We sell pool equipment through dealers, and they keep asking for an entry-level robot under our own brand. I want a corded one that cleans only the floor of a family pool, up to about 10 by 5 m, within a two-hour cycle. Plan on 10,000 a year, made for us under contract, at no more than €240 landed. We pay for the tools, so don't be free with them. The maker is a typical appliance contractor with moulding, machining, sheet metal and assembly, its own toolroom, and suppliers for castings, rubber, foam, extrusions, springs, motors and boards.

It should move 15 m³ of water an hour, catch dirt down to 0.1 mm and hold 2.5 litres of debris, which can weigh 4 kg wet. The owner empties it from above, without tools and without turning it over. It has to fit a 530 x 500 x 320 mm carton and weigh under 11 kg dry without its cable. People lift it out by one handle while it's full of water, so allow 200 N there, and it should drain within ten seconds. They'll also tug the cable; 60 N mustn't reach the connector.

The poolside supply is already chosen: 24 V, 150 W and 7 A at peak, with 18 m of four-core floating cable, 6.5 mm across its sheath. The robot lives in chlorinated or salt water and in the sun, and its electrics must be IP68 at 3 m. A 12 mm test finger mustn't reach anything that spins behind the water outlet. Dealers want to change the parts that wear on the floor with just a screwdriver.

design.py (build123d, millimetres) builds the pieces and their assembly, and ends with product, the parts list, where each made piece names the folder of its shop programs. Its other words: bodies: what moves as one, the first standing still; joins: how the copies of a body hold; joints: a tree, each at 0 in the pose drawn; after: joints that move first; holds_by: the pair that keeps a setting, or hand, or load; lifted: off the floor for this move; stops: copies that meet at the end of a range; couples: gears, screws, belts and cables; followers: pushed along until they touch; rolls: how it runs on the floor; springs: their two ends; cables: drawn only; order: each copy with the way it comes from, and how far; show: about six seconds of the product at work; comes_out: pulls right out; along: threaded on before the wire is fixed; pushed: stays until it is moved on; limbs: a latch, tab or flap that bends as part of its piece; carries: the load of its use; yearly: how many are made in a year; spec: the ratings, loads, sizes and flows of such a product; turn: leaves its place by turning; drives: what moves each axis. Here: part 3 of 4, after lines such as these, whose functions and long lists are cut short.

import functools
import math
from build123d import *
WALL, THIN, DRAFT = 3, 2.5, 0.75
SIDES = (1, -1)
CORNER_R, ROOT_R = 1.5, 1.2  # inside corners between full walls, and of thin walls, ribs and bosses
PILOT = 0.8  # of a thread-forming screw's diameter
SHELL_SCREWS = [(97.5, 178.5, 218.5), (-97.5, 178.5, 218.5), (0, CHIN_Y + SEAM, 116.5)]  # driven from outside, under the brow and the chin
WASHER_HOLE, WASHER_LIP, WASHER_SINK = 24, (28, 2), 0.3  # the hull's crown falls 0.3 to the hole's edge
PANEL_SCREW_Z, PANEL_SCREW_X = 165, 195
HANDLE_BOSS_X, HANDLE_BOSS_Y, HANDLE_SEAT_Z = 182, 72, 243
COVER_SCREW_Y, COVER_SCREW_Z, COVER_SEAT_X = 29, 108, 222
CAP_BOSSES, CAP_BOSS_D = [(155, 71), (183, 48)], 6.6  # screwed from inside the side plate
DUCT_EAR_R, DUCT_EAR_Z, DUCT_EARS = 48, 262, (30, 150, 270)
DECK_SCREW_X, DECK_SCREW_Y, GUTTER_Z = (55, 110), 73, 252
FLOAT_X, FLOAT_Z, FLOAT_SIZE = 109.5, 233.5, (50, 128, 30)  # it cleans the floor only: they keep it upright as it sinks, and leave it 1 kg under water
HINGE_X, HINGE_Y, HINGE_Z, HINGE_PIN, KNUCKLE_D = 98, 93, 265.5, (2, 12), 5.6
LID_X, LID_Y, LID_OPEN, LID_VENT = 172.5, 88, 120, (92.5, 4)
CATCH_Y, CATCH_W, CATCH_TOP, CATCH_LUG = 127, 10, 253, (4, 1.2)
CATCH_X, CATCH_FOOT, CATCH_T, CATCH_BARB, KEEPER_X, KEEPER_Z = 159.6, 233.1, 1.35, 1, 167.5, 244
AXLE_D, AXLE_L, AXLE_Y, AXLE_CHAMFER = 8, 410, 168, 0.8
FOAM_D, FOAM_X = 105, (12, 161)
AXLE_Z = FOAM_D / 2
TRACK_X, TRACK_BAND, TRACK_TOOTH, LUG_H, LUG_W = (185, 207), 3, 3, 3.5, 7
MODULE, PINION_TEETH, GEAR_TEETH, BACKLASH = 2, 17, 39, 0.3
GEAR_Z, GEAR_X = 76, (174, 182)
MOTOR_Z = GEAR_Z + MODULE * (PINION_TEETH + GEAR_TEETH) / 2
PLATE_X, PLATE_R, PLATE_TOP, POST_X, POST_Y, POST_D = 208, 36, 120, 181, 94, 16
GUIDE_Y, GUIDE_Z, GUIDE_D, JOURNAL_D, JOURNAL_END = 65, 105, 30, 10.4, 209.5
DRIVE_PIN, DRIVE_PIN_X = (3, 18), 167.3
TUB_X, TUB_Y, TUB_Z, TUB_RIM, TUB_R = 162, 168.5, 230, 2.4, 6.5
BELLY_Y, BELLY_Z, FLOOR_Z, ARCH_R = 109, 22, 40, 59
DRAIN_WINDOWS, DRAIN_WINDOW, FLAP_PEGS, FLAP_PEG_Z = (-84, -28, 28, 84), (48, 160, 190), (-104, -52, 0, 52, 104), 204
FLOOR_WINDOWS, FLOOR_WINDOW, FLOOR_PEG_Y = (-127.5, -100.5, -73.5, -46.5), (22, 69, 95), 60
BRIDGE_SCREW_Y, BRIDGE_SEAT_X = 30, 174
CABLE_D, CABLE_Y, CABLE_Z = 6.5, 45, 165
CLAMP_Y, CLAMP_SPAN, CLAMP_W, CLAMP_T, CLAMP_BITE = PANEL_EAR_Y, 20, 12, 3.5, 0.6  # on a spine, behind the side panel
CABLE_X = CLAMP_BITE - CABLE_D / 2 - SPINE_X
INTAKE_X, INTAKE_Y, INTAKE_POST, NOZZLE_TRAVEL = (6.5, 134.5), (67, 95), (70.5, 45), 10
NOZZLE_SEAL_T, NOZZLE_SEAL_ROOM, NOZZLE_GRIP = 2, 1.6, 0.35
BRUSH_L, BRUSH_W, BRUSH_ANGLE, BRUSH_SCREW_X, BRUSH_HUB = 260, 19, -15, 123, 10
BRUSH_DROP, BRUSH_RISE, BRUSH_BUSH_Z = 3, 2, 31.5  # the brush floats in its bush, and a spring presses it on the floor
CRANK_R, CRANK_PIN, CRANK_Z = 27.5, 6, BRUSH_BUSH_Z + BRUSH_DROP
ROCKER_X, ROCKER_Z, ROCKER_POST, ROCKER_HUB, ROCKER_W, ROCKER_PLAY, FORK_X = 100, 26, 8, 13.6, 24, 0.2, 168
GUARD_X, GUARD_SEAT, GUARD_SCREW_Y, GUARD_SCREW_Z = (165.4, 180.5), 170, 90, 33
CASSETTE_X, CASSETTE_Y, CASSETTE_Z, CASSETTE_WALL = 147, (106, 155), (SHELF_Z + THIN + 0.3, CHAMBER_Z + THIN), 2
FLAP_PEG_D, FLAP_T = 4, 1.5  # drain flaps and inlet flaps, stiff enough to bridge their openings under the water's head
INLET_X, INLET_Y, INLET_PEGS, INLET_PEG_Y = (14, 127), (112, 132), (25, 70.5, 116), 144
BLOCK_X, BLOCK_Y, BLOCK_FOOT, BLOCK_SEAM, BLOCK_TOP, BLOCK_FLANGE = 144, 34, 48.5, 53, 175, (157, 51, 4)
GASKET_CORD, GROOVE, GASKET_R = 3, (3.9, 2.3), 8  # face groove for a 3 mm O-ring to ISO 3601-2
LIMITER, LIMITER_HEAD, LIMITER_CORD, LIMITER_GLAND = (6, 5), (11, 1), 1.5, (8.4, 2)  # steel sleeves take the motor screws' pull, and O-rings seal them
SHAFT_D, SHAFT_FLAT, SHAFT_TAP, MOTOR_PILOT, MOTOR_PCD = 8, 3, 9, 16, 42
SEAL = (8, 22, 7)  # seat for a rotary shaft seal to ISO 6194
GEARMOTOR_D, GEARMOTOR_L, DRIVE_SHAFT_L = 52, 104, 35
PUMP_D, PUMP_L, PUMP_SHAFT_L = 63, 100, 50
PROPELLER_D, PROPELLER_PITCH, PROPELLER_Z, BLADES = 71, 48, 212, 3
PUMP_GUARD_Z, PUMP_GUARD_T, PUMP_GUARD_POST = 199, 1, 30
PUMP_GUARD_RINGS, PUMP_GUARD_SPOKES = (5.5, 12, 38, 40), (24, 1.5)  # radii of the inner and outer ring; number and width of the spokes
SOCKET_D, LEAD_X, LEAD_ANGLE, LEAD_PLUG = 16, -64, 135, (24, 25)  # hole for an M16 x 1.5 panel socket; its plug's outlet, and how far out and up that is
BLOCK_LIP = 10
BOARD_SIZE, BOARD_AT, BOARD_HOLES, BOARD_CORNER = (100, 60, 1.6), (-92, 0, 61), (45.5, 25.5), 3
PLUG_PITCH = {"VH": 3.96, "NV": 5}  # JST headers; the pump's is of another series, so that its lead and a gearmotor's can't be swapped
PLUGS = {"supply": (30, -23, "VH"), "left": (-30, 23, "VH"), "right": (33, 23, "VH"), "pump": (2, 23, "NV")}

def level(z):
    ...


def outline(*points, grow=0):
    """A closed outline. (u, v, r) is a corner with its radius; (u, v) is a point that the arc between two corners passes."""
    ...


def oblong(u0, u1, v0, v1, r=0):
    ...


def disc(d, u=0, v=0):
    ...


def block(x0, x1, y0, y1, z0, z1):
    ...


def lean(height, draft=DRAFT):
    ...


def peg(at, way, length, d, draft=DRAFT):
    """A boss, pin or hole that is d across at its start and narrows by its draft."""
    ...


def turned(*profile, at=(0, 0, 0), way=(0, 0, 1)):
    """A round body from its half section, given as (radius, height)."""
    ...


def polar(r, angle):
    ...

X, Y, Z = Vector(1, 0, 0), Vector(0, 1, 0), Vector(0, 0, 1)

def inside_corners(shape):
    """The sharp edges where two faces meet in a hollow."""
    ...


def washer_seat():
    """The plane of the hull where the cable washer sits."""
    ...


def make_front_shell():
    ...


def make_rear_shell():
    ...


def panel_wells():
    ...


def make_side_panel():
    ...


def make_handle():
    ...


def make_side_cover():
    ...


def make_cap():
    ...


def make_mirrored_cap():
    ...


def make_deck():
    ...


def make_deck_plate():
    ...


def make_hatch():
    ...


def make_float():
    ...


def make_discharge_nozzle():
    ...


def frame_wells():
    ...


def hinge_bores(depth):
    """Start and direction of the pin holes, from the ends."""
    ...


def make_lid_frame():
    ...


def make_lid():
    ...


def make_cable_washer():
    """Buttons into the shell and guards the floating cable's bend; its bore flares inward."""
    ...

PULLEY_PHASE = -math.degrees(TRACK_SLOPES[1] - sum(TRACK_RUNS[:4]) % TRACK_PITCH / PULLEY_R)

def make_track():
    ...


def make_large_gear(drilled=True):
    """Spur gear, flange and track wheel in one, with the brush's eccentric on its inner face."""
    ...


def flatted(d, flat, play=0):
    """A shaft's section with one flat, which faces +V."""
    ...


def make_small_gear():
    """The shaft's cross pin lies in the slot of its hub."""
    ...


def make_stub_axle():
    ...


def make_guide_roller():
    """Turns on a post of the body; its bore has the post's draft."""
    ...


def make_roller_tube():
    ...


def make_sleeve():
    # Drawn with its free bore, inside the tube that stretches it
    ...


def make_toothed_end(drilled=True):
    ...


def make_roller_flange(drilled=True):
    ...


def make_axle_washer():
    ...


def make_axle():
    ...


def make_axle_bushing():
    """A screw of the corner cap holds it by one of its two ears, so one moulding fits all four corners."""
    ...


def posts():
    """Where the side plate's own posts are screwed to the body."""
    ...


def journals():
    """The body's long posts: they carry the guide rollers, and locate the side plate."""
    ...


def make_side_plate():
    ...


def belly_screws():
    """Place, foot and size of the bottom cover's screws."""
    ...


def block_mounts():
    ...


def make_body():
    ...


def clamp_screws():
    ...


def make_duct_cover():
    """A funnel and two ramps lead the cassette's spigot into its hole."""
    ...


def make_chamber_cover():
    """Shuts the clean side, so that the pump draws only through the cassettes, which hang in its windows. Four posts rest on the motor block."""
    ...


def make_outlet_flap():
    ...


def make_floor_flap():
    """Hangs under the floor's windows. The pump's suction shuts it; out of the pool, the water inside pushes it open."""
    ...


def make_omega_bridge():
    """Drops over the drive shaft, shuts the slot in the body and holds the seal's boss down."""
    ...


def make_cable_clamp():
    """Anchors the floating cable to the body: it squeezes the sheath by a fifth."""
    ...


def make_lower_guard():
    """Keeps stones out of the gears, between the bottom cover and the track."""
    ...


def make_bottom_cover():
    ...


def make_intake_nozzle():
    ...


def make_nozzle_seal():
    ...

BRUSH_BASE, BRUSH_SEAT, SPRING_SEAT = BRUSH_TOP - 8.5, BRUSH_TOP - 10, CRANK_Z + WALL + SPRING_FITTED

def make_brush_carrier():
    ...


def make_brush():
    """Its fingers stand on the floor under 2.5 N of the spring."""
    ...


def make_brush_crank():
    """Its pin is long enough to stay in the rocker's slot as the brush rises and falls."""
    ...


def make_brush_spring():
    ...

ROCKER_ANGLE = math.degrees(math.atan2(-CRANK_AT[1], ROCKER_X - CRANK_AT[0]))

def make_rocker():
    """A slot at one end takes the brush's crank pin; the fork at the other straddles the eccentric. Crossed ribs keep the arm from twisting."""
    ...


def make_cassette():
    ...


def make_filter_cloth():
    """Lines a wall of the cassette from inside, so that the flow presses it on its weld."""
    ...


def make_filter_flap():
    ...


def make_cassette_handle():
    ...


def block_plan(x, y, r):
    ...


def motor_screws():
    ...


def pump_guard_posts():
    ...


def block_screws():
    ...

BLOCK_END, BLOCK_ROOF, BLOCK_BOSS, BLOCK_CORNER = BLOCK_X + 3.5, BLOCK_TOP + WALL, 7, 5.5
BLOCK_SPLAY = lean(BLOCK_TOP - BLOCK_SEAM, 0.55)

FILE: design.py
def shaft_planes():
    """Where each motor's face bears: right and left drive, and pump."""
    return [Plane((s * BLOCK_X, 0, MOTOR_Z), x_dir=Y * s, z_dir=X * s) for s in SIDES] + [level(BLOCK_TOP)]


def shaft_openings(seat, wall):
    """Pilot hole, seal seat and sleeve holes of one motor."""
    pilot, r, floor = MOTOR_PILOT / 2 + 0.05, SEAL[1] / 2, wall + 1
    bore = turned((0, -2), (pilot, -2), (pilot, floor), (r, floor), (r, floor + SEAL[2]), (r + 0.3, floor + SEAL[2] + 0.5), (r + 0.5, 19), (0, 19))
    (d, length), (gland, deep) = LIMITER, LIMITER_GLAND
    sleeve = [(0, -2), (d / 2 + 0.05, -2), (d / 2 + 0.1, length - deep), (gland / 2, length - deep), (gland / 2, length - 0.3), (gland / 2 + 0.3, length), (0, length)]
    return [seat * bore] + [seat * turned(*sleeve, at=(u, v, 0)) for u, v in motor_screws()]


def make_block_case():
    fx, fy, ft = BLOCK_FLANGE
    flange = BLOCK_SEAM + ft
    with BuildPart() as part:
        extrude(level(BLOCK_SEAM) * block_plan(BLOCK_END + 5, BLOCK_Y + BLOCK_SPLAY + WALL, 0), BLOCK_ROOF - BLOCK_SEAM, taper=0.55)
        add(block(-BLOCK_END, BLOCK_END, -fy, fy, 0, 200), mode=Mode.INTERSECT)
        fillet([e for e in part.edges() if e.center().Z > BLOCK_SEAM + 1], 2.5)
        extrude(level(BLOCK_SEAM) * block_plan(fx, fy, 5), ft, taper=1)
        for x in (s * x for x in (12, 59, 103, 133) for s in SIDES):
            extrude(level(flange) * oblong(x - 1.6, x + 1.6, -BLOCK_Y - 10, BLOCK_Y + 10), 100, taper=0.55)
        extrude(level(BLOCK_SEAM) * cavity_plan(0), BLOCK_TOP - BLOCK_SEAM, taper=0.55, mode=Mode.SUBTRACT)
        fillet(inside_corners(part), CORNER_R)
        add([peg((x, y, flange), Z, BLOCK_BOSS, 7) for x, y in block_screws()])
        add([peg((x, y, BLOCK_ROOF), Z, PUMP_GUARD_Z - BLOCK_ROOF, 7.2) for x, y in pump_guard_posts()])
        add([peg((x, y, PUMP_GUARD_Z), -Z, PUMP_GUARD_Z - BLOCK_ROOF, 3 * PILOT + 0.1, 0.55) for x, y in pump_guard_posts()], mode=Mode.SUBTRACT)
        for s in SIDES:
            for y in (MOTOR_PCD / 2 * math.sqrt(0.5) * k for k in SIDES):
                add(block(s * BLOCK_X, s * (BLOCK_X + 2), y - 4, y + 4, MOTOR_Z - 20, BLOCK_TOP + 1))
        for seat, wall in zip(shaft_planes(), (BLOCK_END - BLOCK_X,) * 2 + (WALL,)):
            add(seat * peg((0, 0, wall), Z, TUB_X - 0.5 - BLOCK_END if wall > WALL else 9, SEAL[1] + 6.2))
            add([seat * peg((u, v, wall), Z, LIMITER[1] - wall, LIMITER_HEAD[0] + 1.5) for u, v in motor_screws()])
            add(shaft_openings(seat, wall), mode=Mode.SUBTRACT)
        add(peg((LEAD_X, 0, BLOCK_TOP), Z, WALL, SOCKET_D + 0.2, 0), mode=Mode.SUBTRACT)
        add([peg((x, y, BLOCK_SEAM), Z, ft + BLOCK_BOSS, 3 * PILOT + 0.1, 0.55) for x, y in block_screws()], mode=Mode.SUBTRACT)
        add([peg((x, y, BLOCK_SEAM), Z, ft, 4.5, 1) for x, y in block_mounts()], mode=Mode.SUBTRACT)
    return part.part


def cavity_plan(grow):
    """The case's mouth."""
    return block_plan(BLOCK_X + BLOCK_SPLAY + grow, BLOCK_Y + BLOCK_SPLAY + grow, BLOCK_CORNER + grow)

def board_posts():
    return [(BOARD_AT[0] + sx * BOARD_HOLES[0], sy * BOARD_HOLES[1]) for sx in SIDES for sy in SIDES]


def make_block_cover():
    fx, fy, ft = BLOCK_FLANGE
    (wide, deep), floor, middle = GROOVE, BLOCK_FOOT + WALL, GASKET_R - BLOCK_CORNER
    with BuildPart() as part:
        extrude(-(level(BLOCK_SEAM) * block_plan(fx, fy, 5)), BLOCK_SEAM - BLOCK_FOOT, taper=1)
        extrude(-(level(BLOCK_FOOT) * cavity_plan(middle + wide / 2 + 0.6)), 1.3, taper=20)
        extrude(level(BLOCK_FOOT - 1.3) * cavity_plan(-1.2), 1.3, taper=20, mode=Mode.SUBTRACT)
        extrude(level(BLOCK_SEAM - deep) * (cavity_plan(middle + wide / 2) - cavity_plan(middle - wide / 2)), deep, mode=Mode.SUBTRACT)
        extrude(level(BLOCK_SEAM) * cavity_plan(-0.2), BLOCK_LIP, taper=1)
        extrude(-(level(BLOCK_SEAM + BLOCK_LIP) * cavity_plan(-2.1)), BLOCK_SEAM + BLOCK_LIP - floor, taper=1, mode=Mode.SUBTRACT)
        for x in (-115, -70, -23, 23, 70, 115):
            extrude(level(floor) * oblong(x - 0.9, x + 0.9, -BLOCK_Y, BLOCK_Y), 5, taper=1)
        add([peg((x, y, floor), Z, BOARD_AT[2] - floor, 6.6) for x, y in board_posts()])
        add([peg((x, y, BOARD_AT[2]), -Z, BOARD_AT[2] - floor, 3 * PILOT + 0.1, 0.55) for x, y in board_posts()], mode=Mode.SUBTRACT)
        add([peg((x, y, BLOCK_FOOT), Z, 5, 3.5, 1) for x, y in block_screws()] + [peg((x, y, BLOCK_FOOT), Z, 5, 4.6, 1) for x, y in block_mounts()], mode=Mode.SUBTRACT)
    return part.part


def make_block_gasket():
    """An O-ring, drawn as it lies in its groove."""
    path = cavity_plan(GASKET_R - BLOCK_CORNER).outer_wire()
    with BuildPart() as part:
        sweep(Plane(path @ 0, z_dir=path % 0) * disc(GASKET_CORD), path)
    return part.part


def make_board():
    w, h, t = BOARD_SIZE
    with BuildPart() as part:
        with BuildSketch():
            RectangleRounded(w, h, BOARD_CORNER)
            with GridLocations(2 * BOARD_HOLES[0], 2 * BOARD_HOLES[1], 2, 2):
                Circle(1.6, mode=Mode.SUBTRACT)
        extrude(amount=t)
    return part.part


def make_pump_guard():
    """Cut from sheet. It keeps fingers off the propeller from below while a cassette is out."""
    (bore, hub, inside, outside), (count, wide) = PUMP_GUARD_RINGS, PUMP_GUARD_SPOKES
    with BuildPart() as part:
        with BuildSketch(level(PUMP_GUARD_Z)):
            Circle(outside)
            Circle(inside, mode=Mode.SUBTRACT)
            Circle(hub)
            with PolarLocations((hub + inside) / 2, count):
                Rectangle(inside - hub + 2, wide)
            with PolarLocations(PUMP_GUARD_POST, 4):
                Circle(4)
            with PolarLocations(PUMP_GUARD_POST, 4):
                Circle(1.7, mode=Mode.SUBTRACT)
            Circle(bore, mode=Mode.SUBTRACT)
        extrude(amount=PUMP_GUARD_T)
    return part.part


BLADE_SPAN, BLADE_T = 92, 2.2


def blade_screw(r0, r1, below, above, spare=0):
    """A slice of the blade's helicoid, between two heights over its middle face."""
    span = BLADE_SPAN + 2 * spare
    rise = lambda a: PROPELLER_Z + PROPELLER_PITCH * a / 360
    angles = [-spare + span * k / 6 for k in range(7)]
    return Solid.make_loft([(Rot(Z=a) * (Plane.XZ * oblong(r0, r1, rise(a) + below, rise(a) + above))).outer_wire() for a in angles])


def blade_plan():
    r = PROPELLER_D / 2
    return outline((*polar(4, 45), 0), (*polar(11, 4), 3), (*polar(r, 8), 9), polar(r, BLADE_SPAN / 2), (*polar(r, BLADE_SPAN - 4), 5), (*polar(11, BLADE_SPAN - 6), 3))


def all_blades(blade):
    """Left-handed: the propeller lifts as it turns anticlockwise, which tightens its screw."""
    return [Rot(Z=360 * k / BLADES) * blade.mirror(Plane.YZ) for k in range(BLADES)]


def make_propeller():
    end = BLOCK_TOP + PUMP_SHAFT_L
    foot = end - 19
    with BuildPart() as blade:
        add(blade_screw(5, PROPELLER_D / 2 + 2, -BLADE_T / 2, BLADE_T / 2, 12))
        extrude(level(foot - 5) * blade_plan(), 35, mode=Mode.INTERSECT)
    with BuildPart() as part:
        add(turned((0, foot), (7.2, foot), (7.45, PROPELLER_Z - 2), (7.25, end + 1.5), (5.5, end + 3), (0, end + 3)))
        add(all_blades(blade.part))
        extrude(level(foot) * flatted(SHAFT_D, SHAFT_FLAT, 0.4), end - foot, taper=0.55, mode=Mode.SUBTRACT)
        add(turned((0, 0), (1.7, 0), (1.7, 1.55), (3.15, 3), (0, 3), at=(0, 0, end)), mode=Mode.SUBTRACT)  # countersink for DIN 965 M3
    return part.part


# ---- Bought parts, each along Z from the face that bears on the work
def cross_recess(top, d):
    return [block(-a, a, -b, b, top - 0.4 * d, top + 1) for a, b in ((0.48 * d, 0.1 * d), (0.1 * d, 0.48 * d))]


@functools.cache
def make_tapping_screw(d, length):
    with BuildPart() as part:
        add(turned((0, -length), (0.1 * d, -length), (d / 2, 0.8 * d - length), (d / 2, 0), (0.95 * d, 0), (0.95 * d, 0.48 * d), (0.635 * d, 0.83 * d), (0, 0.83 * d)))
        add(cross_recess(0.83 * d, d), mode=Mode.SUBTRACT)
    return part.part


@functools.cache
def make_pan_screw(d, length):
    with BuildPart() as part:
        add(turned((0, -length), (0.39 * d, -length), (d / 2, 0.12 * d - length), (d / 2, 0), (d, 0), (d, 0.35 * d), (0.61 * d, 0.775 * d), (0, 0.775 * d)))
        add(cross_recess(0.775 * d, d), mode=Mode.SUBTRACT)
    return part.part


def make_countersunk_screw():
    with BuildPart() as part:
        add(turned((0, -10), (1.2, -10), (1.5, -9.7), (1.5, -1.65), (2.8, -0.35), (2.8, 0), (0, 0)))
        add(cross_recess(0, 3), mode=Mode.SUBTRACT)
    return part.part


@functools.cache
def make_ring(bore, d, height):
    with BuildPart() as part:
        with BuildSketch():
            Circle(d / 2)
            Circle(bore / 2, mode=Mode.SUBTRACT)
        extrude(amount=height)
    return part.part


def make_limiter():
    """Z = 0 is the end that stands on the motor."""
    (d, length), (wide, t) = LIMITER, LIMITER_HEAD
    with BuildPart() as part:
        add(turned((2.15, 0), (d / 2 - 0.3, 0), (d / 2, 0.6), (d / 2, length), (wide / 2, length), (wide / 2, length + t), (2.15, length + t)))
    return part.part


def make_limiter_ring():
    with BuildPart() as part:
        Torus((LIMITER[0] + LIMITER_CORD) / 2, LIMITER_CORD / 2)
    return part.part


def make_hinge_pin():
    d, length = HINGE_PIN
    with BuildPart() as part:
        extrude(disc(d), length)
        chamfer(part.edges().filter_by(GeomType.CIRCLE), 0.2)
    return part.part


def make_lip_seal():
    bore, r, h = SEAL[0] / 2, SEAL[1] / 2 + 0.1, SEAL[2]
    with BuildPart() as part:
        add(turned((bore + 0.6, 0), (r - 0.5, 0), (r, 0.7), (r, h), (r - 1.5, h), (r - 1.5, 2), (bore + 3, 2), (bore + 2.5, h - 1), (bore + 1, h - 1), (bore - 0.1, h - 2.2)))
    return part.part


def motor_case(profile, length, terminal):
    with BuildPart() as part:
        add(turned((0, -length), *profile, (MOTOR_PILOT / 2, 0), (MOTOR_PILOT / 2, 2.5), (0, 2.5)))
        add(peg((0, 0, 2.5), -Z, 22.5, SHAFT_D + 0.04, 0), mode=Mode.SUBTRACT)
        add([peg((u, v, 0), -Z, 9, 4, 0) for u, v in motor_screws()], mode=Mode.SUBTRACT)
        add([block(s * terminal - 2.4, s * terminal + 2.4, -0.4, 0.4, -length - 3, -length) for s in SIDES])
    return part.part


def make_gearmotor():
    r, length = GEARMOTOR_D / 2, GEARMOTOR_L
    return motor_case([(20.5, -length), (22.5, 2 - length), (22.5, -42), (r - 1, -42), (r, -41), (r, -0.5), (r - 0.5, 0)], length, 14)


def make_pump_motor():
    r, length = PUMP_D / 2, PUMP_L
    return motor_case([(r - 3, -length), (r, 3 - length), (r, -1), (r - 1, 0)], length, 20)


def motor_shaft(length, thread, cut):
    with BuildPart() as part:
        extrude(level(-20) * disc(SHAFT_D), length + 20)
        chamfer(part.edges().sort_by(Axis.Z)[-1], 0.5)
        add([cut, peg((0, 0, length), -Z, SHAFT_TAP, thread, 0)], mode=Mode.SUBTRACT)
    return part.part


def make_drive_shaft():
    return motor_shaft(DRIVE_SHAFT_L, 4, peg((-SHAFT_D, 0, DRIVE_PIN_X - BLOCK_X), X, 2 * SHAFT_D, DRIVE_PIN[0], 0))


def make_pump_shaft():
    return motor_shaft(PUMP_SHAFT_L, 3, block(-5, 5, SHAFT_FLAT, 5, PUMP_SHAFT_L - 21, PUMP_SHAFT_L))


def make_block_socket():
    r = SOCKET_D / 2
    with BuildPart() as part:
        add(turned((0, -8), (r, -8), (r, 0), (r + 3, 0), (r + 3, 3), (r, 3), (r, 12), (r - 2.5, 12), (r - 2.5, 5), (0, 5)))
        add([peg((*polar(2.8, 45 + 90 * k), 5), Z, 5, 1.5, 0) for k in range(4)])
    return part.part


def make_lead_plug():
    """Angled plug with its coupling nut; Z = 0 is the face that the socket stands on."""
    r, (out, up) = SOCKET_D / 2, LEAD_PLUG
    with BuildPart() as part:
        add(turned((r, 4), (r + 3, 4), (r + 3, 16), (r, 17), (r, up + 6), (r - 2, up + 8), (0, up + 8), (0, 12), (r, 12)))
        add(peg((0, 0, up), X, out, 11, 0))
    return part.part


def make_lock_nut():
    with BuildPart() as part:
        with BuildSketch():
            RegularPolygon(11.5, 6)
            Circle(8, mode=Mode.SUBTRACT)
        extrude(amount=4)
    return part.part


def make_grommet():
    r = CABLE_D / 2
    with BuildPart() as part:
        add(turned((r, -4.2), (6.5, -4.2), (6.5, -2.7), (5.1, -2.7), (5.1, 0), (6.5, 0), (6.5, 1.5), (r, 1.5)))
    return part.part


# ---- Places
TURNS = [Location(), Rot(Z=180)]  # right or rear first, then left or front
AXLES = [Pos(0, s * AXLE_Y, AXLE_Z) for s in SIDES]
ROLLERS = [turn * axle * Rot(X=s * PULLEY_PHASE) for turn in TURNS for s, axle in zip(SIDES, AXLES)]  # right rear, right front, left front, left rear
MOTORS = [plane.location for plane in shaft_planes()]
CASSETTE_FLOOR = CASSETTE_Z[0] + CASSETTE_WALL
CLOTHS = [Pos(0, CASSETTE_Y[s > 0], CASSETTE_Z[0]) * Rot(Z=90 - 90 * s) * Rot(X=90 - DRAFT) * Pos(0, 0, CASSETTE_WALL + lean(CASSETTE_WALL)) for s in SIDES]
BRUSH = Rot(Z=BRUSH_ANGLE)
WASHER_T, BONDED_T = 0.8, 1
LEAD = Pos(LEAD_X, 0, BLOCK_ROOF) * Rot(Z=LEAD_ANGLE)


def head(at, way):
    """A screw's place: its head bears at "at" and looks along "way"."""
    return Plane(at, z_dir=way).location


def copies(name, first, last=None):
    return [f"{name}-{k}" for k in range(first, (last or first) + 1)]


def put(names, way, travel):
    return {"put": names, "from": list(way), "travel": travel}


if __name__ == "__main__":
    front_shell, rear_shell, side_panel, handle, side_cover = make_front_shell(), make_rear_shell(), make_side_panel(), make_handle(), make_side_cover()
    cap, mirrored_cap, lid_frame, lid, float_block = make_cap(), make_mirrored_cap(), make_lid_frame(), make_lid(), make_float()
    track, large_gear, small_gear, stub_axle, guide_roller, side_plate = make_track(), make_large_gear(), make_small_gear(), make_stub_axle(), make_guide_roller(), make_side_plate()
    roller_tube, sleeve, toothed_end, roller_flange = make_roller_tube(), make_sleeve(), make_toothed_end(), make_roller_flange()
    axle, axle_washer, axle_bushing = make_axle(), make_axle_washer(), make_axle_bushing()
    duct_cover, outlet_flap, omega_bridge, intake_nozzle, nozzle_seal = make_duct_cover(), make_outlet_flap(), make_omega_bridge(), make_intake_nozzle(), make_nozzle_seal()
    cassette, filter_cloth, filter_flap, cassette_handle = make_cassette(), make_filter_cloth(), make_filter_flap(), make_cassette_handle()
    gearmotor, drive_shaft, lip_seal, hinge_pin = make_gearmotor(), make_drive_shaft(), make_lip_seal(), make_hinge_pin()
    screw_3x10, screw_3x14, screw_4x14, screw_4x25, screw_5x20 = (make_tapping_screw(*size) for size in ((3, 10), (3, 14), (4, 14), (4, 25), (5, 20)))
    washer, clip, lower_guard = make_ring(3.2, 9, WASHER_T), make_ring(FLAP_PEG_D - 0.3, 11, 0.3), make_lower_guard()
    floor_flap, limiter, limiter_ring = make_floor_flap(), make_limiter(), make_limiter_ring()
    motor_walls = [BLOCK_END - BLOCK_X, BLOCK_END - BLOCK_X, WALL]
    motor_holes = [place * Pos(u, v) for place in MOTORS for u, v in motor_screws()]

    assembly = Compound(children=[
        Location() * make_body(),  # Body-1
        *[turn * duct_cover for turn in TURNS],  # Duct cover
        *[turn * Pos(0, TUB_Y + FLAP_T, FLAP_PEG_Z) * Rot(X=90) * outlet_flap for turn in TURNS],  # Outlet flap
        *[turn * head((x, TUB_Y + FLAP_T, FLAP_PEG_Z), Y) * clip for turn in TURNS for x in FLAP_PEGS],  # Outlet flap clip
        *[turn * Pos(0, 0, FLOOR_Z - FLAP_T) * floor_flap for turn in TURNS],  # Floor flap
        *[turn * head((x, FLOOR_PEG_Y, FLOOR_Z - FLAP_T), -Z) * clip for turn in TURNS for x in FLOOR_WINDOWS],  # Floor flap clip
        head((-TUB_X, CABLE_Y, CABLE_Z), -X) * make_grommet(),  # Grommet-1
        Plane((CABLE_X, CLAMP_Y, CABLE_Z), x_dir=Z, z_dir=-X).location * make_cable_clamp(),  # Cable clamp-1
        *[head((CABLE_X - CLAMP_T, CLAMP_Y, z), -X) * screw_4x14 for z in clamp_screws()],  # Clamp screw
        TURNS[0] * rear_shell,  # Rear shell-1
        TURNS[1] * front_shell,  # Front shell-1
        *[turn * head((x, y + THIN, z), Y) * screw_4x14 for turn in TURNS for x, y, z in SHELL_SCREWS],  # Shell screw
        washer_seat().offset(-WASHER_SINK).location * make_cable_washer(),  # Cable washer-1
        Location() * make_block_case(),  # Block case-1
        Location() * make_block_cover(),  # Block cover-1
        Pos(0, 0, BLOCK_SEAM - GROOVE[1] / 2) * make_block_gasket(),  # Block gasket-1
        *[head((x, y, BLOCK_FOOT), -Z) * screw_3x14 for x, y in block_screws()],  # Block cover screw
        *[head((x, y, BLOCK_SEAM + BLOCK_FLANGE[2]), Z) * screw_4x25 for x, y in block_mounts()],  # Block screw
        Pos(BOARD_AT) * make_board(),  # Control board-1
        *[head((x, y, BOARD_AT[2] + BOARD_SIZE[2]), Z) * screw_3x10 for x, y in board_posts()],  # Board screw
        *[place * gearmotor for place in MOTORS[:2]],  # Gearmotor
        *[place * drive_shaft for place in MOTORS[:2]],  # Gearmotor shaft
        MOTORS[2] * make_pump_motor(),  # Pump motor-1
        MOTORS[2] * make_pump_shaft(),  # Pump shaft-1
        *[place * Pos(0, 0, wall + 1) * lip_seal for place, wall in zip(MOTORS, motor_walls)],  # Lip seal
        *[place * Pos(0, 0, LIMITER[1] - LIMITER_GLAND[1] / 2) * limiter_ring for place in motor_holes],  # Limiter ring
        *[place * limiter for place in motor_holes],  # Limiter
        *[place * Pos(0, 0, LIMITER[1] + LIMITER_HEAD[1]) * make_ring(4.5, 7, BONDED_T) for place in motor_holes],  # Sealing washer
        *[place * Pos(0, 0, LIMITER[1] + LIMITER_HEAD[1] + BONDED_T) * make_pan_screw(4, 14) for place in motor_holes],  # Motor screw
        LEAD * make_block_socket(),  # Block socket-1
        Pos(LEAD_X, 0, BLOCK_TOP - 4) * make_lock_nut(),  # Block socket nut-1
        LEAD * make_lead_plug(),  # Lead plug-1
        Location() * make_pump_guard(),  # Pump guard-1
        *[head((x, y, PUMP_GUARD_Z + PUMP_GUARD_T), Z) * screw_3x10 for x, y in pump_guard_posts()],  # Pump guard screw
        Location() * make_propeller(),  # Propeller-1
        Pos(0, 0, BLOCK_TOP + PUMP_SHAFT_L + 3) * make_countersunk_screw(),  # Propeller screw-1
        *[turn * omega_bridge for turn in TURNS],  # Omega bridge
        *[turn * head((BRIDGE_SEAT_X + THIN, s * BRIDGE_SCREW_Y, PANEL_SCREW_Z), X) * screw_4x14 for turn in TURNS for s in SIDES],  # Bridge screw
        *[turn * head((DRIVE_PIN_X, -DRIVE_PIN[1] / 2, MOTOR_Z), Y) * make_ring(1.8, DRIVE_PIN[0] + 0.04, DRIVE_PIN[1]) for turn in TURNS],  # Drive pin
        *[turn * Pos(0, 0, MOTOR_Z) * small_gear for turn in TURNS],  # Small gear
        *[turn * head((GEAR_X[1] - 0.5, 0, MOTOR_Z), X) * make_pan_screw(4, 10) for turn in TURNS],  # Gear screw
        *[turn * Pos(0, 0, GEAR_Z) * stub_axle for turn in TURNS],  # Stub axle
        *[turn * Pos(0, 0, GEAR_Z) * large_gear for turn in TURNS],  # Large gear
        *[turn * Pos(0, s * GUIDE_Y, GUIDE_Z) * guide_roller for turn in TURNS for s in SIDES],  # Guide roller
        *[turn * lower_guard for turn in TURNS],  # Lower guard
        *[turn * head((GUARD_SEAT + THIN, s * GUARD_SCREW_Y, GUARD_SCREW_Z), X) * screw_3x10 for turn in TURNS for s in SIDES],  # Guard screw
        *[turn * track for turn in TURNS],  # Track
        *[turn * side_plate for turn in TURNS],  # Side plate
        *[turn * head((x + WALL, y, z), X) * screw_5x20 for turn in TURNS for x, places in ((POST_X, posts()), (JOURNAL_END, journals())) for y, z in places],  # Plate screw
        *[turn * place * axle_bushing for turn in TURNS for place in AXLES],  # Axle bushing
        *[place * axle for place in AXLES],  # Axle
        *[place * axle_washer for place in AXLES],  # Axle washer
        *[place * roller_tube for place in ROLLERS],  # Roller tube
        *[place * toothed_end for place in ROLLERS],  # Toothed end
        *[place * roller_flange for place in ROLLERS],  # Roller flange
        *[place * sleeve for place in ROLLERS],  # Foam sleeve
        Location() * make_bottom_cover(),  # Bottom cover-1
        *[head((x, y, z - THIN), -Z) * screw_3x10 for (x, y, z), d in belly_screws() if d == 3],  # Bottom screw
        *[head((x, y, z - THIN), -Z) * screw_4x14 for (x, y, z), d in belly_screws() if d == 4],  # Bottom well screw
        *[turn * intake_nozzle for turn in TURNS],  # Intake nozzle
        *[turn * Pos(0, 0, FLOOR_Z - (NOZZLE_SEAL_ROOM + NOZZLE_SEAL_T) / 2) * nozzle_seal for turn in TURNS],  # Nozzle seal
        *[turn * head((*INTAKE_POST, BELLY_Z + THIN), -Z) * washer for turn in TURNS],  # Nozzle washer
        *[turn * head((*INTAKE_POST, BELLY_Z + THIN - WASHER_T), -Z) * screw_3x10 for turn in TURNS],  # Nozzle screw
        Pos(ROCKER_X, 0) * Rot(Z=ROCKER_ANGLE) * make_rocker(),  # Rocker-1
        BRUSH * make_brush_carrier(),  # Brush carrier-1
        BRUSH * make_brush(),  # Brush-1
        *[BRUSH * head((s * BRUSH_SCREW_X, 0, BRUSH_SEAT), -Z) * washer for s in SIDES],  # Brush washer
        *[BRUSH * head((s * BRUSH_SCREW_X, 0, BRUSH_SEAT - WASHER_T), -Z) * screw_3x10 for s in SIDES],  # Brush screw
        BRUSH * make_brush_crank(),  # Brush crank-1
        head((0, 0, CRANK_Z + 6), Z) * screw_3x10,  # Crank screw-1
        Pos(0, 0, CRANK_Z + WALL) * make_brush_spring(),  # Brush spring-1
        *[turn * side_panel for turn in TURNS],  # Side panel
        *[turn * handle for turn in TURNS],  # Handle
        *[turn * head((HANDLE_BOSS_X, s * HANDLE_BOSS_Y, HANDLE_SEAT_Z - WALL), -Z) * screw_5x20 for turn in TURNS for s in SIDES],  # Handle screw
        *[turn * head((x + THIN, y, z), X) * screw_4x14 for turn in TURNS for x, y, z in panel_wells()],  # Panel screw
        *[turn * side_cover for turn in TURNS],  # Side cover
        *[turn * head((COVER_SEAT_X + THIN, s * COVER_SCREW_Y, COVER_SCREW_Z), X) * screw_4x14 for turn in TURNS for s in SIDES],  # Cover screw
        *[turn * cap for turn in TURNS],  # Corner cap
        *[turn * mirrored_cap for turn in TURNS],  # Mirrored corner cap
        *[turn * head((x, s * y, z), -X) * screw_3x14 for turn in TURNS for x, (y, z) in zip((PLATE_X, PLATE_X - THIN), CAP_BOSSES) for s in SIDES],  # Cap screw
        Location() * make_chamber_cover(),  # Chamber cover-1
        Location() * make_deck(),  # Deck-1
        Location() * make_deck_plate(),  # Deck plate-1
        Location() * make_hatch(),  # Hatch-1
        *[Pos(s * FLOAT_X, 0, FLOAT_Z) * float_block for s in SIDES],  # Float
        Location() * make_discharge_nozzle(),  # Discharge nozzle-1
        *[head((*polar(DUCT_EAR_R, a), DUCT_EAR_Z), -Z) * screw_3x10 for a in DUCT_EARS],  # Outlet screw
        *[turn * lid_frame for turn in TURNS],  # Lid frame
        *[turn * head((s * x, DECK_SCREW_Y, GUTTER_Z - THIN), -Z) * screw_3x10 for turn in TURNS for x in DECK_SCREW_X for s in SIDES],  # Deck screw
        *[turn * head((x, y, z + THIN), Z) * screw_4x14 for turn in TURNS for x, y, z in frame_wells()],  # Frame screw
        *[turn * cassette for turn in TURNS],  # Filter cassette
        *[turn * place * filter_cloth for turn in TURNS for place in CLOTHS],  # Filter cloth
        *[turn * Pos(0, 0, CASSETTE_FLOOR) * filter_flap for turn in TURNS],  # Filter flap
        *[turn * Pos(x, INLET_PEG_Y, CASSETTE_FLOOR + FLAP_T) * clip for turn in TURNS for x in INLET_PEGS],  # Filter flap clip
        *[turn * cassette_handle for turn in TURNS],  # Cassette handle
        *[turn * lid for turn in TURNS],  # Lid
        *[turn * head(at, way) * hinge_pin for turn in TURNS for at, way in hinge_bores(HINGE_PIN[1])],  # Hinge pin
    ])

WHITE, BLUE, GREY, PALE, BLACK = "#e9e9e7 plastic", "#0b49a3 plastic", "#6e6e6e plastic", "#c9c9c9 plastic", "black plastic"
ACETAL, STAINLESS = "acetal (POM)", "stainless steel 316"
# The sleeves' foam is open-celled PVA, the floats' closed-celled polyethylene, and the fabric a 90 micron polypropylene mesh, which welds to its frame
MADE = {
    "Body": ("ASA", WHITE), "Duct cover": ("ASA", WHITE), "Chamber cover": ("ABS", BLACK), "Outlet flap": ("rubber EPDM", "#d4d4d2 plastic"), "Cable clamp": ("PP-GF30", BLACK),
    "Floor flap": ("rubber EPDM", "#d4d4d2 plastic"), "Brush spring": ("stainless steel 304", "stainless steel"),
    "Front shell": ("ASA", WHITE), "Rear shell": ("ASA", WHITE), "Cable washer": ("rubber EPDM", "black rubber"),
    "Block case": ("PP-GF30", BLACK), "Block cover": ("PP-GF30", BLACK),
    "Control board": ("FR4", "#1c6b35 plastic"), "Propeller": ("PP-GF30", "#e6dfb8 plastic"), "Pump guard": (STAINLESS, "stainless steel"), "Omega bridge": ("ASA", WHITE),
    "Small gear": (ACETAL, WHITE), "Stub axle": (STAINLESS, "stainless steel"), "Large gear": (ACETAL, PALE), "Guide roller": (ACETAL, PALE),
    "Track": ("TPU", GREY), "Side plate": ("ASA", PALE), "Axle bushing": (ACETAL, PALE), "Axle": (STAINLESS, "stainless steel"), "Axle washer": (ACETAL, BLACK),
    "Roller tube": ("ABS", PALE), "Toothed end": ("ABS", PALE), "Roller flange": ("ABS", PALE), "Foam sleeve": ("foam", "#7d7d7d foam"),
    "Lower guard": ("PP", PALE), "Bottom cover": ("ABS", "#878d96 plastic"), "Intake nozzle": ("ABS", WHITE), "Nozzle seal": ("rubber EPDM", "black rubber"),
    "Rocker": ("PP-GF30", WHITE), "Brush carrier": ("PP-GF30", BLACK), "Brush": ("silicone", "black rubber"), "Brush crank": (ACETAL, WHITE),
    "Side panel": ("ASA", WHITE), "Handle": ("ASA", BLUE), "Side cover": ("ASA", WHITE), "Corner cap": ("ASA", GREY), "Mirrored corner cap": ("ASA", GREY),
    "Deck": ("ASA", WHITE), "Deck plate": ("ASA", WHITE), "Hatch": ("ASA", WHITE), "Float": ("foam", "white foam"), "Discharge nozzle": ("ASA", WHITE),
    "Lid frame": ("ASA", BLUE), "Lid": ("PC", "#1d3270 clear plastic"),
    "Filter cassette": ("PP", WHITE), "Filter cloth": ("fabric", "#55585c cloth"), "Filter flap": ("rubber EPDM", "#d4d4d2 plastic"), "Cassette handle": ("PP", WHITE),
}
STANDARD = {
    "TAPPING 3x10": ["Board screw", "Guard screw", "Bottom screw", "Nozzle screw", "Brush screw", "Crank screw", "Outlet screw", "Deck screw", "Pump guard screw"],
    "TAPPING 3x14": ["Block cover screw", "Cap screw"],
    "TAPPING 4x14": ["Clamp screw", "Bridge screw", "Shell screw", "Bottom well screw", "Panel screw", "Cover screw", "Frame screw"],
    "TAPPING 4x25": ["Block screw"], "TAPPING 5x20": ["Plate screw", "Handle screw"],
    "ISO7045 M4x14": ["Motor screw"], "ISO7045 M4x10": ["Gear screw"],  # both are bought with a locking patch, which isn't drawn
}


def thread(d, pitch, z0, z1, u=0, v=0, male=False):
    return {"male": male, "d": d, "pitch": pitch, "from": [u, v, z0], "to": [u, v, z1]}


def steel(grams):
    return {"material": STAINLESS, "finish": "stainless steel", "grams": grams}


GEARMOTOR = "DC gear motor 52 mm, 24 V 15 W, 71:1, 80 rpm, 1.3 N m, ball bearings"
PUMP_MOTOR = "brushed DC motor 63 mm, 24 V 75 W, 2800 rpm, 0.25 N m, ball bearings"
FACE_HOLES = [thread(4, 0.7, 0, -9, u, v) for u, v in motor_screws()]
BOUGHT = {
    "Gearmotor": {"bought": GEARMOTOR, "material": "steel", "finish": "zinc steel", "grams": 720, "threads": FACE_HOLES},
    "Gearmotor shaft": {"bought": GEARMOTOR, **steel(19), "threads": [thread(4, 0.7, DRIVE_SHAFT_L, DRIVE_SHAFT_L - SHAFT_TAP)]},
    "Pump motor": {"bought": PUMP_MOTOR, "material": "steel", "finish": "blackened steel", "grams": 1100, "threads": FACE_HOLES},
    "Pump shaft": {"bought": PUMP_MOTOR, **steel(26), "threads": [thread(3, 0.5, PUMP_SHAFT_L, PUMP_SHAFT_L - SHAFT_TAP)]},
    "Lip seal": {"bought": "rotary shaft seal 8 x 22 x 7, twin lip, stainless spring", "material": "rubber NBR", "finish": "black rubber", "grams": 4},
    "Sealing washer": {"bought": "bonded seal for M4, 4.5 x 7 x 1, with an NBR lip", **steel(0.2)},  # its lip isn't drawn, nor is the block socket's O-ring
    "Propeller screw": {"bought": "countersunk screw DIN 965 M3 x 10, cross recess, with a locking patch", **steel(0.6), "threads": [thread(3, 0.5, -1.65, -10, male=True)]},
    "Drive pin": {"bought": "slotted spring pin ISO 8752, 3 x 18", **steel(0.6)},  # drawn as fitted, without its slit
    "Hinge pin": {"bought": "grooved pin ISO 8745, 2 x 12", **steel(0.3)},  # its three ridges bite in the outer lug and aren't drawn
    **{name: {"bought": "large washer ISO 7093, 3.2 x 9 x 0.8", **steel(0.4)} for name in ("Nozzle washer", "Brush washer")},
    "Block socket": {"bought": "panel socket, 4 pins, keyed, IP68, 30 V 10 A, with its O-ring", "material": "PA6", "finish": BLACK, "grams": 7, "threads": [thread(SOCKET_D, 1.5, 0, -8, male=True), thread(SOCKET_D, 1, 4, 12, male=True)]},
    "Block socket nut": {"bought": "lock nut M16 x 1.5", "material": "PA6", "finish": BLACK, "grams": 1, "threads": [thread(SOCKET_D, 1.5, 0, 4)]},
    "Lead plug": {"bought": "angled plug, 4 poles, keyed, IP68, 30 V 10 A, screw terminals", "material": "PA6", "finish": BLACK, "grams": 12, "threads": [thread(SOCKET_D, 1, 4, 12)]},
    "Block gasket": {"bought": "O-ring, EPDM 60 Shore A, 3 mm cord, 225 mm bore", "material": "rubber EPDM", "finish": "black rubber", "grams": 6},
    "Limiter ring": {"bought": "ORING 6x1.5", "material": "rubber EPDM", "finish": "black rubber"},
    "Limiter": {"bought": "headed compression limiter for M4, seamless, 6 mm across and 5 mm under its head", **steel(1.2)},
    **{name: {"bought": "push-on fix for a 4 mm peg", "material": "stainless spring steel 301", "finish": "stainless steel", "grams": 0.2, "flexible": True} for name in ("Outlet flap clip", "Floor flap clip", "Filter flap clip")},  # drawn as a ring, without its teeth
    "Grommet": {"bought": "cable grommet 6.5 x 10", "material": "rubber EPDM", "finish": "black rubber", "grams": 1},
}

HANDS = [("right", 1, 1), ("left", 2, -1)]  # name, copy number, sign of X
ENDS = [("rear", 1, 1), ("front", 2, -1)]  # name, copy number, sign of Y
CORNERS = [("right", "rear", 1), ("right", "front", 2), ("left", "front", 3), ("left", "rear", 4)]
SIGN = {"right": 1, "left": -1, "rear": 1, "front": -1}
NUMBER = {"right": 1, "left": 2}
GEARING = GEAR_TEETH / PINION_TEETH
TRACK_MID = sum(TRACK_X) / 2
CATCH_ROOT, CATCH_BEND = (KEEPER_X - 1.1, CATCH_FOOT + 2.6), 10
INLET_ROOT, INLET_OPEN, DRAIN_ROOT, DRAIN_OPEN, FLOOR_ROOT, FLOOR_OPEN = INLET_PEG_Y - 7, 70, 7, 10, FLOOR_PEG_Y + 7, 24
ROCKER_SWING, BRUSH_SWING = 7, 18.5  # each way from the middle


def roller_steps(k, s):
    return {"group": f"roller {k}", "steps": [{"put": [f"Roller tube-{k}"]}, put([f"Foam sleeve-{k}"], X * s, 170), put([f"Toothed end-{k}"], X * s, 20), put([f"Roller flange-{k}"], -X * s, 20)]}


def axle_steps(k, right, left):
    rollers = [roller_steps(right, 1), roller_steps(left, -1)]
    return {"group": f"axle {k}", "steps": [*rollers, {"put": [f"Axle-{k}"]}, put([f"Axle washer-{k}"], X, 215), put([f"@roller {right}"], X, 215), put([f"@roller {left}"], -X, 215)]}


def motor_steps(k, way):
    names = ("Limiter ring", "Limiter", "Sealing washer", "Motor screw")
    return [put(copies(name, 4 * k - 3, 4 * k), way, 60) for name in names]


def drive_steps(k, s):
    return [
        put([f"Omega bridge-{k}"], Z, 120), put(copies("Bridge screw", 2 * k - 1, 2 * k), X * s, 20), put([f"Stub axle-{k}"], X * s, 10), put([f"Large gear-{k}"], X * s, 60),
        put(copies("Guide roller", 2 * k - 1, 2 * k), X * s, 35), put([f"Lower guard-{k}"], -Z, 25), put(copies("Guard screw", 2 * k - 1, 2 * k), X * s, 20),
    ]


def plate_steps(k, s):
    return [
        {"group": f"plate {k}", "steps": [
            {"put": [f"Side plate-{k}"]}, put(copies("Axle bushing", 2 * k - 1, 2 * k), -X * s, 10),
            put([f"Corner cap-{k}", f"Mirrored corner cap-{k}"], X * s, 15), put(copies("Cap screw", 4 * k - 3, 4 * k), -X * s, 30)]},
        put([f"@plate {k}"], X * s, 45), put(copies("Plate screw", 4 * k - 3, 4 * k), X * s, 50),
    ]


def cover_steps(k, s):
    return [
        {"group": f"panel {k}", "steps": [{"put": [f"Side panel-{k}"]}, put([f"Handle-{k}"], Z, 70), put(copies("Handle screw", 2 * k - 1, 2 * k), -Z, 25)]},
        put([f"@panel {k}"], X * s, 70), put(copies("Panel screw", 3 * k - 2, 3 * k), X * s, 30),
        put([f"Side cover-{k}"], X * s, 80), put(copies("Cover screw", 2 * k - 1, 2 * k), X * s, 25),
    ]


def cassette_steps(k, s):
    steps = [{"put": [f"Filter cassette-{k}"]}, *[{"put": [f"Filter cloth-{2 * k - 1 + n}"], "path": [[0, -s * way * 2, 0], [0, 0, 120]]} for n, way in enumerate(SIDES)]]
    steps += [put([f"Filter flap-{k}"], Z, 120), put(copies("Filter flap clip", 3 * k - 2, 3 * k), Z, 120)]
    return [
        {"group": f"cassette {k}", "steps": steps + [put([f"Cassette handle-{k}"], Z, 15)]}, put([f"@cassette {k}"], Z, 160), put([f"Lid-{k}"], Z, 45),
        *[{"put": [f"Hinge pin-{2 * k - 1 + n}"], "path": [[s * way * 12.3, 0, 0], [0, 0, 15]]} for n, way in enumerate(SIDES)],
    ]


def wire(finish, d, *points):
    return {"d": d, "finish": finish, "through": [["frame", list(at), list(way)] for at, way in points]}


def plug(name, pin):
    """Where a wire leaves its plug on the board."""
    x, y, series = PLUGS[name]
    return (BOARD_AT[0] + x + PLUG_PITCH[series] * pin, y, BOARD_AT[2] + 12), -Z


def supply_wire(n, colour):
    """One core from the block's socket: down past the left gearmotor, and round a loop over the board."""
    beside, end = 2.2 * (n - 1.5), plug("supply", n - 1.5)
    x, z = end[0][0], 98 - beside
    down = [((LEAD_X - 2 + 4 * (n // 2), 4 * (n % 2) - 2, BLOCK_ROOF - 8), -Z), ((LEAD_X + beside, -11, 159), (0, -1, -0.2)), ((LEAD_X + beside, -28, 140), -Z), ((LEAD_X + beside, -28, 118), -Z)]
    loop = [((LEAD_X - 20, -28, z), -X), ((-122, -28, z), -X), ((-133, -17, z), Y), ((-122, -6, z), X), ((x - 8, -6, z), X), ((x, -14, z), -Y), ((x, -23, z - 9), -Z)]
    return wire(colour, 2, *down, *loop, end)


ENTRY = washer_seat()
MOTOR_TAIL, PUMP_TAIL = BLOCK_X - GEARMOTOR_L - 2.5, BLOCK_TOP - PUMP_L - 2.5
CORES = ["red plastic", "black plastic", "white plastic", "green plastic"]

product = {
    "name": "Robotic pool cleaner",
    "yearly": 10000,
    "pieces": {
        **{name: {"folder": name.lower().replace(" ", "_"), "material": material, "finish": finish} for name, (material, finish) in MADE.items()},
        **{name: {"bought": size, "material": STAINLESS, "finish": "stainless steel"} for size, names in STANDARD.items() for name in names},
        **BOUGHT,
    },
    "bodies": {
        "frame": ["Body-1"],
        **{f"{hand} motor": [f"Gearmotor shaft-{k}", f"Drive pin-{k}", f"Small gear-{k}", f"Gear screw-{k}"] for hand, k, s in HANDS},
        **{f"{hand} gear": [f"Large gear-{k}"] for hand, k, s in HANDS},
        **{f"{hand} {end} roller": [f"{name}-{k}" for name in ("Roller tube", "Toothed end", "Roller flange", "Foam sleeve")] for hand, end, k in CORNERS},
        **{f"{hand} {end} guide": [f"Guide roller-{k}"] for hand, end, k in CORNERS},
        "propeller": ["Pump shaft-1", "Propeller-1", "Propeller screw-1"],
        "rocker": ["Rocker-1"],
        "brush": ["Brush carrier-1", "Brush-1", "Brush crank-1", "Crank screw-1", *copies("Brush washer", 1, 2), *copies("Brush screw", 1, 2)],
        **{f"{end} lid": [f"Lid-{k}"] for end, k, s in ENDS},
        **{f"{end} cassette": [f"Filter cassette-{k}", f"Filter flap-{k}", f"Cassette handle-{k}", *copies("Filter cloth", 2 * k - 1, 2 * k), *copies("Filter flap clip", 3 * k - 2, 3 * k)] for end, k, s in ENDS},
        **{f"{end} nozzle": [f"Intake nozzle-{k}"] for end, k, s in ENDS},
    },
    "joins": [
        *[[f"Duct cover-{k}", "Body-1", "weld"] for k in (1, 2)],  # the welds are ultrasonic; their energy directors aren't drawn
        *[[name, "Body-1", "clamp"] for name in copies("Outlet flap clip", 1, 10) + copies("Floor flap clip", 1, 8)],
        ["Grommet-1", "Body-1", "press"],  # it is buttoned in, and its two flanges keep it
        ["Cable washer-1", "Rear shell-1", "snap"],
        *[[f"Lip seal-{k}", "Block case-1", "press"] for k in (1, 2, 3)],
        *[[f"Drive pin-{k}", f"Gearmotor shaft-{k}", "press"] for k in (1, 2)],
        *[[f"{name}-{k}", f"Roller tube-{k}", how] for k in (1, 2, 3, 4) for name, how in (("Foam sleeve", "press"), ("Toothed end", "glue"), ("Roller flange", "glue"))],
        ["Float-1", "Deck plate-1", "press"], ["Float-2", "Hatch-1", "press"],
        *[[f"Filter cloth-{n}", f"Filter cassette-{(n + 1) // 2}", "weld"] for n in (1, 2, 3, 4)],
        *[[f"Filter flap clip-{n}", f"Filter cassette-{(n + 2) // 3}", "clamp"] for n in range(1, 7)],
        *[[f"Cassette handle-{k}", f"Filter cassette-{k}", "weld"] for k in (1, 2)],
        *[[f"Hinge pin-{n}", f"Lid frame-{(n + 1) // 2}", "press"] for n in (1, 2, 3, 4)],
    ],

    "joints": [
        *[{"name": f"{hand} drive", "type": "hinge", "on": "frame", "moves": f"{hand} gear", "at": [s * TRACK_MID, 0, GEAR_Z], "axis": [1, 0, 0]} for hand, k, s in HANDS],
        *[{"name": f"{hand} motor", "type": "hinge", "on": "frame", "moves": f"{hand} motor", "at": [s * BLOCK_X, 0, MOTOR_Z], "axis": [1, 0, 0]} for hand, k, s in HANDS],
        *[{"name": f"{hand} {end} roller", "type": "hinge", "on": "frame", "moves": f"{hand} {end} roller", "at": [SIGN[hand] * sum(FOAM_X) / 2, SIGN[end] * AXLE_Y, AXLE_Z], "axis": [1, 0, 0]} for hand, end, k in CORNERS],
        *[{"name": f"{hand} {end} guide", "type": "hinge", "on": "frame", "moves": f"{hand} {end} guide", "at": [SIGN[hand] * TRACK_MID, SIGN[end] * GUIDE_Y, GUIDE_Z], "axis": [1, 0, 0]} for hand, end, k in CORNERS],
        {"name": "pump", "type": "hinge", "on": "frame", "moves": "propeller", "at": [0, 0, BLOCK_TOP], "axis": [0, 0, 1]},
        {"name": "rocker", "type": "hinge", "on": "frame", "moves": "rocker", "at": [ROCKER_X, 0, ROCKER_Z + 4], "axis": [0, 0, 1], "range": [-ROCKER_SWING - ROCKER_ANGLE, ROCKER_SWING - ROCKER_ANGLE]},
        {"name": "brush", "type": "turn-slide", "on": "frame", "moves": "brush", "at": [0, 0, BELLY_Z + 5], "axis": [0, 0, 1], "lifted": True,
         "range": {"turn": [-BRUSH_SWING - BRUSH_ANGLE, BRUSH_SWING - BRUSH_ANGLE], "slide": [-BRUSH_DROP, BRUSH_RISE]}},
        # A shut lid is latched at both sides, and its ribs hold the cassette down; an open one leans on its stop
        *[{"name": f"{end} lid", "type": "hinge", "on": "frame", "moves": f"{end} lid", "at": [0, s * HINGE_Y, HINGE_Z], "axis": [s, 0, 0], "range": [0, LID_OPEN], "after": {f"{end} {hand} catch": CATCH_BEND for hand in NUMBER}, "holds_by": [f"Lid-{k}", f"Lid frame-{k}"]} for end, k, s in ENDS],
        *[{"name": f"{end} cassette", "type": "slide", "on": "frame", "moves": f"{end} cassette", "at": [0, s * sum(CASSETTE_Y) / 2, CASSETTE_Z[1]], "axis": [0, 0, 1], "range": [0, 160], "after": {f"{end} lid": LID_OPEN}, "comes_out": True, "holds_by": "hand"} for end, k, s in ENDS],
        *[{"name": f"{end} nozzle", "type": "slide", "on": "frame", "moves": f"{end} nozzle", "at": [s * INTAKE_POST[0], s * INTAKE_POST[1], FLOOR_Z], "axis": [0, 0, -1], "range": [0, NOZZLE_TRAVEL], "holds_by": [f"Nozzle seal-{k}", f"Intake nozzle-{k}"]} for end, k, s in ENDS],
    ],
    "limbs": [
        *[{"name": f"{end} {hand} catch", "of": f"Lid-{k}", "box": [[side * s * KEEPER_X - 3, CATCH_Y - CATCH_W / 2 - 0.5, CATCH_ROOT[1]], [side * s * KEEPER_X + 3, CATCH_Y + CATCH_W / 2 + 0.5, CATCH_TOP + 1]],
           "at": [side * CATCH_ROOT[0], s * CATCH_Y, CATCH_ROOT[1]], "axis": [0, -side, 0], "range": [0, CATCH_BEND]} for end, k, s in ENDS for hand, _, side in HANDS],
        # The flow lifts the inlet flaps; out of the pool, the water inside pushes the drain flaps open. They curl rather than fold at a line
        *[{"name": f"{end} inlet flap", "of": f"Filter flap-{k}", "box": [[0, CASSETTE_Y[0], -1], [CASSETTE_X, INLET_ROOT, 2]], "at": [0, s * INLET_ROOT, CASSETTE_FLOOR + FLAP_T], "axis": [-s, 0, 0], "range": [0, INLET_OPEN]}
          for end, k, s in ENDS],
        *[{"name": f"{end} drain flap", "of": f"Outlet flap-{k}", "box": [[-TUB_X, -60, -1], [TUB_X, -DRAIN_ROOT, 2]], "at": [0, s * (TUB_Y + FLAP_T), FLAP_PEG_Z - DRAIN_ROOT], "axis": [s, 0, 0], "range": [0, DRAIN_OPEN]}
          for end, k, s in ENDS],
        *[{"name": f"{end} floor flap", "of": f"Floor flap-{k}", "box": [[-TUB_X, FLOOR_ROOT, -1], [0, BELLY_Y, 2]], "at": [s * sum(FLOOR_WINDOWS) / 4, s * FLOOR_ROOT, FLOOR_Z - FLAP_T], "axis": [-s, 0, 0], "range": [0, FLOOR_OPEN]}
          for end, k, s in ENDS],
    ],
    "stops": [
        *[{"joint": f"{end} lid", "at": at, "between": [f"Lid-{k}", f"Lid frame-{k}"]} for end, k, s in ENDS for at in (0, LID_OPEN)],
        *[{"joint": f"{end} cassette", "at": 0, "between": [f"Filter cassette-{k}", "Chamber cover-1"]} for end, k, s in ENDS],
        *[{"joint": f"{end} nozzle", "at": at, "between": [f"Intake nozzle-{k}", other]} for end, k, s in ENDS for at, other in ((0, "Bottom cover-1"), (NOZZLE_TRAVEL, f"Nozzle washer-{k}"))],
        *[{"joint": "brush.slide", "at": at, "between": [piece, "Bottom cover-1"]} for at, piece in ((-BRUSH_DROP, "Brush crank-1"), (BRUSH_RISE, "Brush carrier-1"))],
    ],
    "springs": [{"copy": "Brush spring-1", "from": ["brush", [0, 0, CRANK_Z + WALL]], "to": ["frame", [0, 0, SPRING_SEAT]]}],
    "couples": [
        *[{"follows": f"{hand} motor", "drive": f"{hand} drive", "ratio": -GEARING, "between": [f"Small gear-{k}", f"Large gear-{k}"]} for hand, k, s in HANDS],
        *[{"follows": f"{hand} {end} {what}", "drive": f"{hand} drive", "between": [f"{piece}-{k}", f"Large gear-{NUMBER[hand]}"], "belt": f"Track-{NUMBER[hand]}", "crossed": what == "guide"}
          for hand, end, k in CORNERS for what, piece in (("roller", "Toothed end"), ("guide", "Guide roller"))],
    ],
    "followers": [{"joint": "rocker", "between": ["Rocker-1", "Large gear-1"], "pushed": True}, {"joint": "brush.turn", "between": ["Brush crank-1", "Rocker-1"], "pushed": True}],
    "rolls": {"along": [0, -1, 0], "wheels": [[f"{hand} {end} roller", f"Foam sleeve-{k}"] for hand, end, k in CORNERS], "driven_by": "right front roller"},
    "drives": [
        *[{"joint": f"{hand} drive", "by": [f"Gearmotor-{k}", f"Gearmotor shaft-{k}"], "rated": 2.7, "peak": 4.4, "speed": 210} for hand, k, s in HANDS],
        {"joint": "pump", "by": ["Pump motor-1", "Pump shaft-1"], "rated": 0.25, "peak": 0.3, "speed": 16800},
    ],
    # Rails: 24 V 7 A from the poolside supply, by the four-core floating cable, its plug and the block's socket to J1, behind the 8 A fuse F1; 5 V 30 mA from U1; 3.3 V 10 mA from U2.
    # Left and right gearmotor, 1 A each and limited to 1.65 A: bridges U5 and U6 with their shunts, plugs J2 and J3, two wires of 0.75 mm2.
    # Pump motor, 4 A, which the controller holds under 5 A, and slows further so that all three motors together stay within 6.25 A: switch Q1 with its diode, shunt and sense amplifier U8, plug J4, two wires of 1 mm2. Red lies on the 24 V and black on the switch; so fed, the motor turns anticlockwise, seen from its shaft.
    # Gyroscope U4, the bridges' shunts and U8 go to the controller U3, which stops an overloaded or dry motor; the white and green cores carry the cycle choice and the filter lamp.
    # There is no brake, encoder or stop button on the robot: the supply's button cuts the 24 V.
    # The floating cable runs unbroken through the washer, the clamp that anchors it and the grommet. Each wire in the block has a loop, so that the cover lies 100 mm off while the board is plugged in.
    # The supply and the cable's 18 m outside the robot are left off, and the wires end over the board's headers without their plug housings
    "cables": [
        wire("blue rubber", CABLE_D, (ENTRY.origin + ENTRY.z_dir * 6, -ENTRY.z_dir), (ENTRY.origin + ENTRY.z_dir * 2, -ENTRY.z_dir), ((-175, 105, 177.5), (-0.1, -0.6, -0.8)),
             ((CABLE_X, CLAMP_Y + CLAMP_W / 2, CABLE_Z), -Y), ((CABLE_X, CLAMP_Y - CLAMP_W / 2, CABLE_Z), -Y), ((CABLE_X + 6.1, CABLE_Y + 6.1, CABLE_Z), X - Y), ((-TUB_X, CABLE_Y, CABLE_Z), X), ((-152, CABLE_Y, CABLE_Z), X),
             ((-114, CABLE_Y - 2, 185), (1, -0.25, 0.9)), ((LEAD * Pos(LEAD_PLUG[0], 0, LEAD_PLUG[1])).position, -Plane(LEAD).x_dir)),
        *[supply_wire(n, colour) for n, colour in enumerate(CORES)],
        *[wire(colour, 1.8, ((-MOTOR_TAIL, s * 14, MOTOR_Z), (0.3, 0, -1)), ((1 - MOTOR_TAIL, 1 + s * 12, 116), (0, 0.1 - s / 4, -1)), ((-54, 5 + 1.2 * s, 100), -X), ((-124, 5 + 1.2 * s, 100), -X), ((-133 + 1.2 * s, 14, 100), Y),
               ((-124, 23 - 1.2 * s, 100), X), ((-108, 23 - 1.2 * s, 100), X), ((-100, 23 - 1.2 * s, 92), -Z), ((-110, 23 - 1.2 * s, 84), -X), plug("left", -s / 2)) for s, colour in zip(SIDES, CORES)],
        *[wire(colour, 1.8, ((MOTOR_TAIL, s * 14, MOTOR_Z), (-0.3, 0, -1)), ((MOTOR_TAIL - 1, 3 + s * 13, 116), (0, 0.3, -1)), ((56, 20 + 4 * s, 98), (1, 0.4 - s / 4, -0.3)), ((72, 24 + 2 * s, 81), -Z), ((56, 24 + 2 * s, 66), -X),
               ((15, 24 + 2 * s, 66), -X), ((-18, 24 + 2 * s, 68), (-1, 0, 0.3)), ((-46, 24 + 1.5 * s, 86 - 2 * s), -X), plug("right", s / 2)) for s, colour in zip(SIDES, CORES)],
        *[wire(colour, 2, ((s * 20, 0, PUMP_TAIL), (0.7, -0.4, -1)), ((s * 20 + 16, 2 * s - 7, 64), X), ((56, 2 * s - 7, 64), X), ((66 - 2 * s, 3, 64), Y), ((56, 13 - 2 * s, 64), -X), ((-22, 13 - 2 * s, 65), -X),
               ((-52, 13 - 2 * s, 80), (-1, 0, 0.8)), ((-78, 15 - 2 * s, 88), (-1, 0.5, 0)), plug("pump", -s / 2)) for s, colour in zip((-1, 1), CORES)],
    ],
    "order": [
        {"group": "motor block", "steps": [
            {"put": ["Block case-1"]}, put(["Lip seal-1"], X, 15), put(["Lip seal-2"], -X, 15), put(["Lip seal-3"], Z, 15),
            put(["Block socket-1"], Z, 15), put(["Block socket nut-1"], -Z, 130),
            *[step for hand, k, s in HANDS for step in (
                {"put": [f"Gearmotor-{k}", f"Gearmotor shaft-{k}"], "path": [[-s * (DRIVE_SHAFT_L + 1), 0, 0], [0, 0, -115]]},
                *motor_steps(k, X * s),
                put([f"Drive pin-{k}"], Y, 20), put([f"Small gear-{k}"], X * s, 20), put([f"Gear screw-{k}"], X * s, 15))],
            put(["Pump motor-1", "Pump shaft-1"], -Z, 180), *motor_steps(3, Z),
            {"group": "block cover", "steps": [{"put": ["Block cover-1"]}, put(["Block gasket-1"], Z, 15), put(["Control board-1"], Z, 10), put(copies("Board screw", 1, 4), Z, 30)]},
            put(["@block cover"], -Z, 100), put(copies("Block cover screw", 1, 16), -Z, 20), put(["Pump guard-1"], Z, 40), put(copies("Pump guard screw", 1, 4), Z, 40), put(["Propeller-1"], Z, 25), put(["Propeller screw-1"], Z, 15)]},
        {"put": ["Body-1"]}, put(copies("Duct cover", 1, 2), Z, 120), put(["Outlet flap-1"], Y, 10), put(["Outlet flap-2"], -Y, 10),
        put(copies("Outlet flap clip", 1, 5), Y, 10), put(copies("Outlet flap clip", 6, 10), -Y, 10),
        put(copies("Floor flap", 1, 2), -Z, 25), put(copies("Floor flap clip", 1, 8), -Z, 25), put(["Grommet-1"], -X, 35),
        {"group": "rear shell", "steps": [{"put": ["Rear shell-1"]}, put(["Cable washer-1"], washer_seat().z_dir, 15)]},
        put(["@rear shell"], Y, 100), put(copies("Shell screw", 1, 3), Y, 45), put(["Front shell-1"], -Y, 100), put(copies("Shell screw", 4, 6), -Y, 45),
        put(["Cable clamp-1"], -X, 25), put(copies("Clamp screw", 1, 2), -X, 30),
        put(["@motor block"], Z, 210), put(copies("Block screw", 1, 4), Z, 200), put(["Lead plug-1"], Z, 60),
        {"group": "brush", "steps": [{"put": ["Brush carrier-1"]}, put(["Brush-1"], -Z, 10), put(copies("Brush washer", 1, 2), -Z, 15), put(copies("Brush screw", 1, 2), -Z, 25)]},
